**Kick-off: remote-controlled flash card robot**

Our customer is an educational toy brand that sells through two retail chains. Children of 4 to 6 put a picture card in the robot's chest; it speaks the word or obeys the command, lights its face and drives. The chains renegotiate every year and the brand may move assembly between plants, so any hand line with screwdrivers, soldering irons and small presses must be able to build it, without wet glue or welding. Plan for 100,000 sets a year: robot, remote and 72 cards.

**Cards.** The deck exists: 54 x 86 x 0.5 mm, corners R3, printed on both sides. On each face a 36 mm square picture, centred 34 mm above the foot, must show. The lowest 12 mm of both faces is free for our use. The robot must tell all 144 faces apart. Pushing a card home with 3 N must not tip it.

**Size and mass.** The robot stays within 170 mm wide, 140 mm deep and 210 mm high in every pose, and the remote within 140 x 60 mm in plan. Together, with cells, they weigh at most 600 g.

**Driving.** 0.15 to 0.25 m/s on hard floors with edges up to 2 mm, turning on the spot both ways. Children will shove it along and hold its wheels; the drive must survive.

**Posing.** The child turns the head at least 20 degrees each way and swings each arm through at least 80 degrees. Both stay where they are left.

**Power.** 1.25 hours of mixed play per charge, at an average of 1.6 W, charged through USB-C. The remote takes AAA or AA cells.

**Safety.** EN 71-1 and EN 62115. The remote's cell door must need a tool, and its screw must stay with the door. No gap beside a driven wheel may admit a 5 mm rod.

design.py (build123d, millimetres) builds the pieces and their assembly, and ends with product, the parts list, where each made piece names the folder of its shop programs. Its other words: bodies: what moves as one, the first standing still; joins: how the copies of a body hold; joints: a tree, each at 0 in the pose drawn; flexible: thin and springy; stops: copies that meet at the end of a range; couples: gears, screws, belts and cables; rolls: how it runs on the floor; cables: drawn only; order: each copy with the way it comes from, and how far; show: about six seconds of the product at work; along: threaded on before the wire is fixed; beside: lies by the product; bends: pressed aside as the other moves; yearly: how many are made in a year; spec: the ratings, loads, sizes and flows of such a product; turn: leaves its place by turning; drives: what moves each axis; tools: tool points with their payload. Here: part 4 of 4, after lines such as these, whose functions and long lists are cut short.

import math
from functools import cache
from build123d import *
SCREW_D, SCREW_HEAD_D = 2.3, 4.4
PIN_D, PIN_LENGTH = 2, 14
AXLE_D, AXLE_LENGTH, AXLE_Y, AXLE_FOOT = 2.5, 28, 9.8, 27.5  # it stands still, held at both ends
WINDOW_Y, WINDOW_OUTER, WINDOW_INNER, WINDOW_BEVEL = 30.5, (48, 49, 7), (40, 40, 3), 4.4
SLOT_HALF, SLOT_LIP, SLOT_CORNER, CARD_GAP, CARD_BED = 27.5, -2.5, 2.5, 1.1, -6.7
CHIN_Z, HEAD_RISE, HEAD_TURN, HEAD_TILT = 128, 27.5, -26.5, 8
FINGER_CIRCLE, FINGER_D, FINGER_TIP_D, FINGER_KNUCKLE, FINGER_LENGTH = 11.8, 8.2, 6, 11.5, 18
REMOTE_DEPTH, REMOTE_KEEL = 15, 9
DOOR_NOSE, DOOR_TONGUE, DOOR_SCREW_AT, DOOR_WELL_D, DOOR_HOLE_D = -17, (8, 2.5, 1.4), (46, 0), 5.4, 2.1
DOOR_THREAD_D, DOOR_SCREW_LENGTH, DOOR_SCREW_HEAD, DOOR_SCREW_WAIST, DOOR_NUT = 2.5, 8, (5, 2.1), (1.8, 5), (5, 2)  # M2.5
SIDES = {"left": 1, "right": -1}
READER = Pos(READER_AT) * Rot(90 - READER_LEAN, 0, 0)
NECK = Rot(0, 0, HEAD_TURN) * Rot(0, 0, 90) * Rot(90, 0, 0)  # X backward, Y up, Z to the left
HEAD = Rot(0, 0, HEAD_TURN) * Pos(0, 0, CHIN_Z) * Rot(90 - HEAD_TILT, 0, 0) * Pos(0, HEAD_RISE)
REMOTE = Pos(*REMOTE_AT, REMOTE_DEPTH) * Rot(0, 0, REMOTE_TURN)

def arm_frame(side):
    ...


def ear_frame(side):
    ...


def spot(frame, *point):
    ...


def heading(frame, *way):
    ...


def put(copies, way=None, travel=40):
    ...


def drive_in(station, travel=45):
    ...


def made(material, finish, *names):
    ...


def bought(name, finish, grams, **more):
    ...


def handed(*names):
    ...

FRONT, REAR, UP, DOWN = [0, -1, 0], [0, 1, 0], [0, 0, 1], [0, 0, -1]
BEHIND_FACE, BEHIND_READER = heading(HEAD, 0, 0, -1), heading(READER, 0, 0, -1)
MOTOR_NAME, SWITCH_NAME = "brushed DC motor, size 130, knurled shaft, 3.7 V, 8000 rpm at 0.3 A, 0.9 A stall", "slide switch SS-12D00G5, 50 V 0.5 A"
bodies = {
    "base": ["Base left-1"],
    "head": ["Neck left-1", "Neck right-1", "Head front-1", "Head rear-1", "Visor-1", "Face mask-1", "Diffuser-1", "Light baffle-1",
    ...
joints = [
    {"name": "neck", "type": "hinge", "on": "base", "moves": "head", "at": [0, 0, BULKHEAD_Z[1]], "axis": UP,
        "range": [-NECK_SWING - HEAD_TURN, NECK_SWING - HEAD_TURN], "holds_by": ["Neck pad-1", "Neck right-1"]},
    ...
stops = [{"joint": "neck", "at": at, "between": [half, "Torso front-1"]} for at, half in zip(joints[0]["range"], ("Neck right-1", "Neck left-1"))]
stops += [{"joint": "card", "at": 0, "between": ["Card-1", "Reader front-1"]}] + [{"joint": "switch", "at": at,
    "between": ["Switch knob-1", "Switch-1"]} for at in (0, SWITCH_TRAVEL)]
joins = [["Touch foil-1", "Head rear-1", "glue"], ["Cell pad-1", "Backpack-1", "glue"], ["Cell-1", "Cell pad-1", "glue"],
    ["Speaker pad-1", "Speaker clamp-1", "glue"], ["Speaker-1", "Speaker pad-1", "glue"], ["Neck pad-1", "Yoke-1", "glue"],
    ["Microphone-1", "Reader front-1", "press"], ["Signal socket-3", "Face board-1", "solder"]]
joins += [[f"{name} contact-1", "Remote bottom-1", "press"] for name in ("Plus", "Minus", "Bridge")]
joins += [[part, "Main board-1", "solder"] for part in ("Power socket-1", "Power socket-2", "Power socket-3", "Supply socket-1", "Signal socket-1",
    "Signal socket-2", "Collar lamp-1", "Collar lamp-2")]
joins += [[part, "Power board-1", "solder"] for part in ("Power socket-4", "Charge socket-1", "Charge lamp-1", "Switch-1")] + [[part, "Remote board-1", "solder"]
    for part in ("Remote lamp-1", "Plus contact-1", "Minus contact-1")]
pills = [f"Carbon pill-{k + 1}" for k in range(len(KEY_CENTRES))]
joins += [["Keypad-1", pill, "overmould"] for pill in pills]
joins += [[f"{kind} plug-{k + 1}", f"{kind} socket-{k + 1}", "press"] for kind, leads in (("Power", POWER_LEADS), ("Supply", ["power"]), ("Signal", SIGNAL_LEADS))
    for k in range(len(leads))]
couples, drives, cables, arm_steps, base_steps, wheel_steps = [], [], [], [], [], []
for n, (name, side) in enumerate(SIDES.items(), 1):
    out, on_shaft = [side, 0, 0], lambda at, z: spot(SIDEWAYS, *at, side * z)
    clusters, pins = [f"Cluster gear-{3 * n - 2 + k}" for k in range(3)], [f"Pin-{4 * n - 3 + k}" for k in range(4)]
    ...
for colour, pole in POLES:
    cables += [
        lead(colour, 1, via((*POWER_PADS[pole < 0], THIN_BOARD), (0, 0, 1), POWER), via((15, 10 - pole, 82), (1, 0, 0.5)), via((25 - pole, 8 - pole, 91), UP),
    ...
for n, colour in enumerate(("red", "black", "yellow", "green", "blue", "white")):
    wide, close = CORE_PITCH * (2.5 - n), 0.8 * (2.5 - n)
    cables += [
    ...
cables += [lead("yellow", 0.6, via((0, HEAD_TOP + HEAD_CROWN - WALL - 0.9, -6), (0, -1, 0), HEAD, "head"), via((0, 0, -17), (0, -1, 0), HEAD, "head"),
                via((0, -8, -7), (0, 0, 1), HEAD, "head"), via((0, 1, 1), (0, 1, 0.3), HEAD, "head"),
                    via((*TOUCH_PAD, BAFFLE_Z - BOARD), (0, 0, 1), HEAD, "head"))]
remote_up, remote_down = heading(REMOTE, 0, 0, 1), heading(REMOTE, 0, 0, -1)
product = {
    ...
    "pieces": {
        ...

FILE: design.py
        **made("acetal (POM)", "#f2efe4 plastic", *handed("Gear case", "Gear cover"), "Motor pinion", "Cluster gear", "Output gear", "Wheel", "Idler",
            "Detent wheel"),
        "Detent leaf": made("acetal (POM)", "#f2efe4 plastic", "Detent leaf")["Detent leaf"] | {"flexible": True},
        **made("TPE", "#8a8b8d rubber", "Tyre"),
        **made("silicone", "black rubber", "Keypad"),
        **made("PET", "#ffff46 plastic", "Diffuser"),
        **made("foam", "black rubber", "Cell pad", "Speaker pad", "Neck pad"),
        **made("card", "#f6bb45 plastic", "Card"),
        **made("FR4", "green plastic", "Main board", "Power board", "Reader board", "Face board", "Remote board"),
        "Motor": bought(MOTOR_NAME, "zinc steel", 16),
        "Motor shaft": bought(MOTOR_NAME, "steel", 0.8),
        "Motor capacitor": bought("axial ceramic capacitor 100 nF 50 V", "#d9a030 plastic", 0.1),
        "Axle": {"bought": f"ISO2338 {AXLE_D}x{AXLE_LENGTH}"},
        "Pin": {"bought": f"ISO2338 {PIN_D}x{PIN_LENGTH}"},
        "Screw": {"bought": "TAPPING 2.3x8"},
        "Short screw": {"bought": "TAPPING 2.3x6"},
        "Flange screw": bought("washer-head tapping screw 2.3 x 6, flange 8", "zinc steel", 0.4,
            threads=[{"male": True, "d": SCREW_D, "pitch": -1, "from": [0, 0, 0], "to": [0, 0, -6]}]),
        "Door screw": bought("captive pan head screw M2.5 x 8, waisted to 1.8", "zinc steel", 0.4,
            threads=[{"male": True, "d": DOOR_THREAD_D, "pitch": 0.45, "from": [0, 0, -DOOR_SCREW_WAIST[1]], "to": [0, 0, -DOOR_SCREW_LENGTH]}]),
        "Door nut": {"bought": "ISO4032 M2.5"},
        "Carbon pill": bought("conductive carbon pill 3 x 0.5 for keypads, under 100 ohm", "black rubber", 0.005, material="silicone"),
        "Cell": bought("lithium polymer cell 802535, 3.7 V 600 mAh, with protection circuit and PTC thermistor", "aluminium", 13),
        "Speaker": bought("speaker 28 mm, 8 ohm 1 W", "zinc steel", 6),
        "Microphone": bought("electret microphone 4 mm in rubber sleeve", "black rubber", 0.2, material="rubber"),
        "Touch foil": bought("self-adhesive copper foil, touch electrode", "copper", 0.2),
        "Power socket": bought("JST PH socket B2B-PH-K, 2 A", "white plastic", 0.1),
        "Power plug": bought("JST PH plug PHR-2, 2 A", "white plastic", 0.1),
        "Supply socket": bought("JST XH socket B2B-XH-A, 3 A", "white plastic", 0.2),
        "Supply plug": bought("JST XH plug XHP-2, 3 A", "white plastic", 0.2),
        "Signal socket": bought("JST ZH socket B6B-ZR, 1 A", "white plastic", 0.2),
        "Signal plug": bought("JST ZH plug ZHR-6, 1 A", "white plastic", 0.1),
        "Charge socket": bought("USB Type-C receptacle, upright, 5 V 3 A", "stainless steel", 0.6),
        "Switch": bought(SWITCH_NAME, "zinc steel", 0.4),
        "Switch knob": bought(SWITCH_NAME, "black plastic", 0.1),
        "Collar lamp": {"bought": "LED 3", "finish": "blue plastic"},
        "Charge lamp": {"bought": "LED 3", "finish": "red plastic"},
        "Remote lamp": {"bought": "LED 3", "finish": "#301818 plastic"},
        "Remote cell": {"bought": "CELL AAA"},
        "Plus contact": bought("AAA battery contact, dimple with solder tail", "nickel", 0.4),
        "Minus contact": bought("AAA battery contact, spring with solder tail", "nickel", 0.4, flexible=True),
        "Bridge contact": bought("AAA battery contact, spring and dimple", "nickel", 0.4, flexible=True),
    },
    "bodies": bodies,
    "joins": joins,
    "joints": joints,
    "stops": stops,
    "couples": couples,
    "drives": drives,
    "tools": [{"on": "Reader front-1", "at": spot(READER, 0, WINDOW_Y, CARD_BED), "payload_kg": 0.002},
              *({"on": f"Hand-{n}", "at": spot(arm_frame(side), FINGER_LENGTH, 0, 0), "payload_kg": 0} for n, side in enumerate(SIDES, 1))],
    "bends": [[f"Detent leaf-{n}", f"Detent wheel-{n}"] for n in (1, 2)],
    "rolls": {"along": FRONT, "wheels": [[f"{name} {joint}", f"{piece}-{n}"] for n, name in enumerate(SIDES, 1)
        for joint, piece in (("wheel", "Tyre"), ("idler", "Idler"))]},
    "beside": ["Remote bottom-1"],
    "cables": cables,
    # The torso lies on its chest while head and arms go in, and the yoke fixes them before the back is plugged in.
    # Plugs are fed through their windows with motor, reader, cell and speaker; each is listed at the step that mates it
    "order": [
        {"group": "neck", "steps": [put("Neck left-1"), put("Neck right-1", heading(NECK, 0, 0, -1), 20)]},
        *({"group": f"{name} ear", "steps": [put(f"Ear {name}-1"), put(f"Flange screw-{n}", heading(HEAD * ear_frame(name), 0, 0, side), 12)]}
            for n, (name, side) in enumerate(SIDES.items(), 1)),
        {"group": "back of head", "steps": [put("Head rear-1"), put("Touch foil-1", heading(HEAD, 0, 0, 1), 20)]},
        {"group": "face board", "steps": [put("Face board-1"), put("Signal socket-3", BEHIND_FACE, 10)]},
        {"group": "head", "steps": [put("Head front-1"),
            *(put(part, BEHIND_FACE) for part in ("Visor-1", "Face mask-1", "Diffuser-1", "Light baffle-1", "@face board")), drive_in("face"),
            put("Signal plug-3", BEHIND_FACE),
                                    *(put(f"@{part}", BEHIND_FACE) for part in ("left ear", "right ear", "neck", "back of head")), drive_in("head")]},
        *arm_steps,
        *base_steps,
        {"group": "reader back", "steps": [put("Reader back-1"), put("Reader board-1", heading(READER, 0, 0, 1)), drive_in("reader board")]},
        {"group": "reader", "steps": [put("Reader front-1"), *(put(part, BEHIND_READER) for part in ("Microphone-1", "Card bed-1", "Sensor shroud-1", "@reader back")),
            drive_in("reader")]},
        {"group": "main board", "steps": [put("Main board-1"),
            put([*(f"Power socket-{k}" for k in (1, 2, 3)), "Supply socket-1", "Signal socket-1", "Signal socket-2"], REAR, 10),
            put(["Collar lamp-1", "Collar lamp-2"], FRONT, 10)]},
        {"group": "power board", "steps": [put("Power board-1"), put("Power socket-4", FRONT, 10), put(["Charge socket-1", "Charge lamp-1"], REAR, 10),
            put(["Switch-1", "Switch knob-1"], REAR, 10)]},
        {"group": "yoke", "steps": [put("Yoke-1"), put("Neck pad-1", FRONT, 20), put(["Detent leaf-1", "Detent leaf-2"], REAR), drive_in("leaves")]},
        {"group": "clamp", "steps": [put("Speaker clamp-1"), put("Speaker pad-1", REAR, 10), put("Speaker-1", REAR, 10)]},
        {"group": "back", "steps": [put("Torso rear-1"), put("@power board", FRONT), drive_in("power board"), put("Backpack-1", REAR), drive_in("backpack"),
            put("Cell pad-1", REAR), put("Cell-1", REAR), put("Power plug-4", FRONT), put("@clamp", REAR), drive_in("speaker")]},
        {"group": "remote board", "steps": [put("Remote board-1"), put("Remote lamp-1", remote_down, 10)]},
        {"group": "keypad", "steps": [put("Keypad-1"), put(pills, remote_down, 5)]},
        {"group": "remote", "steps": [put("Remote bottom-1"), put(["Plus contact-1", "Minus contact-1", "Bridge contact-1"], remote_down, 25),
            *(put(part, remote_up, 20) for part in ("Door nut-1", "@remote board", "@keypad", "Remote top-1")), drive_in("remote", 25),
            put(["Remote cell-1", "Remote cell-2"], remote_down, 20),
            put("Battery door-1", remote_down, 20) | {"turn": {"at": spot(REMOTE, DOOR_NOSE, 0, -REMOTE_DEPTH), "axis": heading(REMOTE, 0, 1, 0), "angle": 42}},
            put("Door screw-1", remote_down, 20)]},
        put("Torso front-1"), put("Collar-1", FRONT), drive_in("collar"), put("@reader", heading(READER, 0, 0, 1)), drive_in("reader posts"),
        put("@right base", [-1, 0, 0], 90), put("Belly skid-1", [1, 0, 0], 60), put("@left base", [1, 0, 0], 90), drive_in("base", 60),
        *wheel_steps,
        put("@main board", REAR), drive_in("main board"), put(["Power plug-1", "Power plug-2", "Signal plug-1"], REAR),
        put("@head", REAR, 90), put("Signal plug-2", REAR),
        *({"put": [f"@{name} arm"], "path": [[0, 10, 0], [side * 60, 0, 0]]} for name, side in SIDES.items()), put("@yoke", REAR), drive_in("yoke"),
        put(["Supply plug-1", "Power plug-3"], REAR), put("@back", REAR, 70), drive_in("torso", 55), put("Backpack lid-1", REAR), drive_in("lid"),
        put("Card-1", heading(READER, 0, 1, 0), 150), put("@remote", UP),
    ],
    "show": [
        {"move": {"neck": -HEAD_TURN, "card": 60}, "seconds": 1},
        {"move": {"card": 0}, "seconds": 0.8},
        {"light": True, "seconds": 0.4},
        {"move": {"roll": 160, "left shoulder": 45, "right shoulder": -30}, "seconds": 1.4},
        {"move": {"neck": 50, "left shoulder": -40, "right shoulder": 55}, "seconds": 1.2},
        {"move": {"roll": 0, "neck": 0, "left shoulder": 0, "right shoulder": 0}, "seconds": 1.4},
    ],
    "spec": {"grams": 500, "volts": 3.7, "watts": 1.6, "run_hours": 1.25},
}
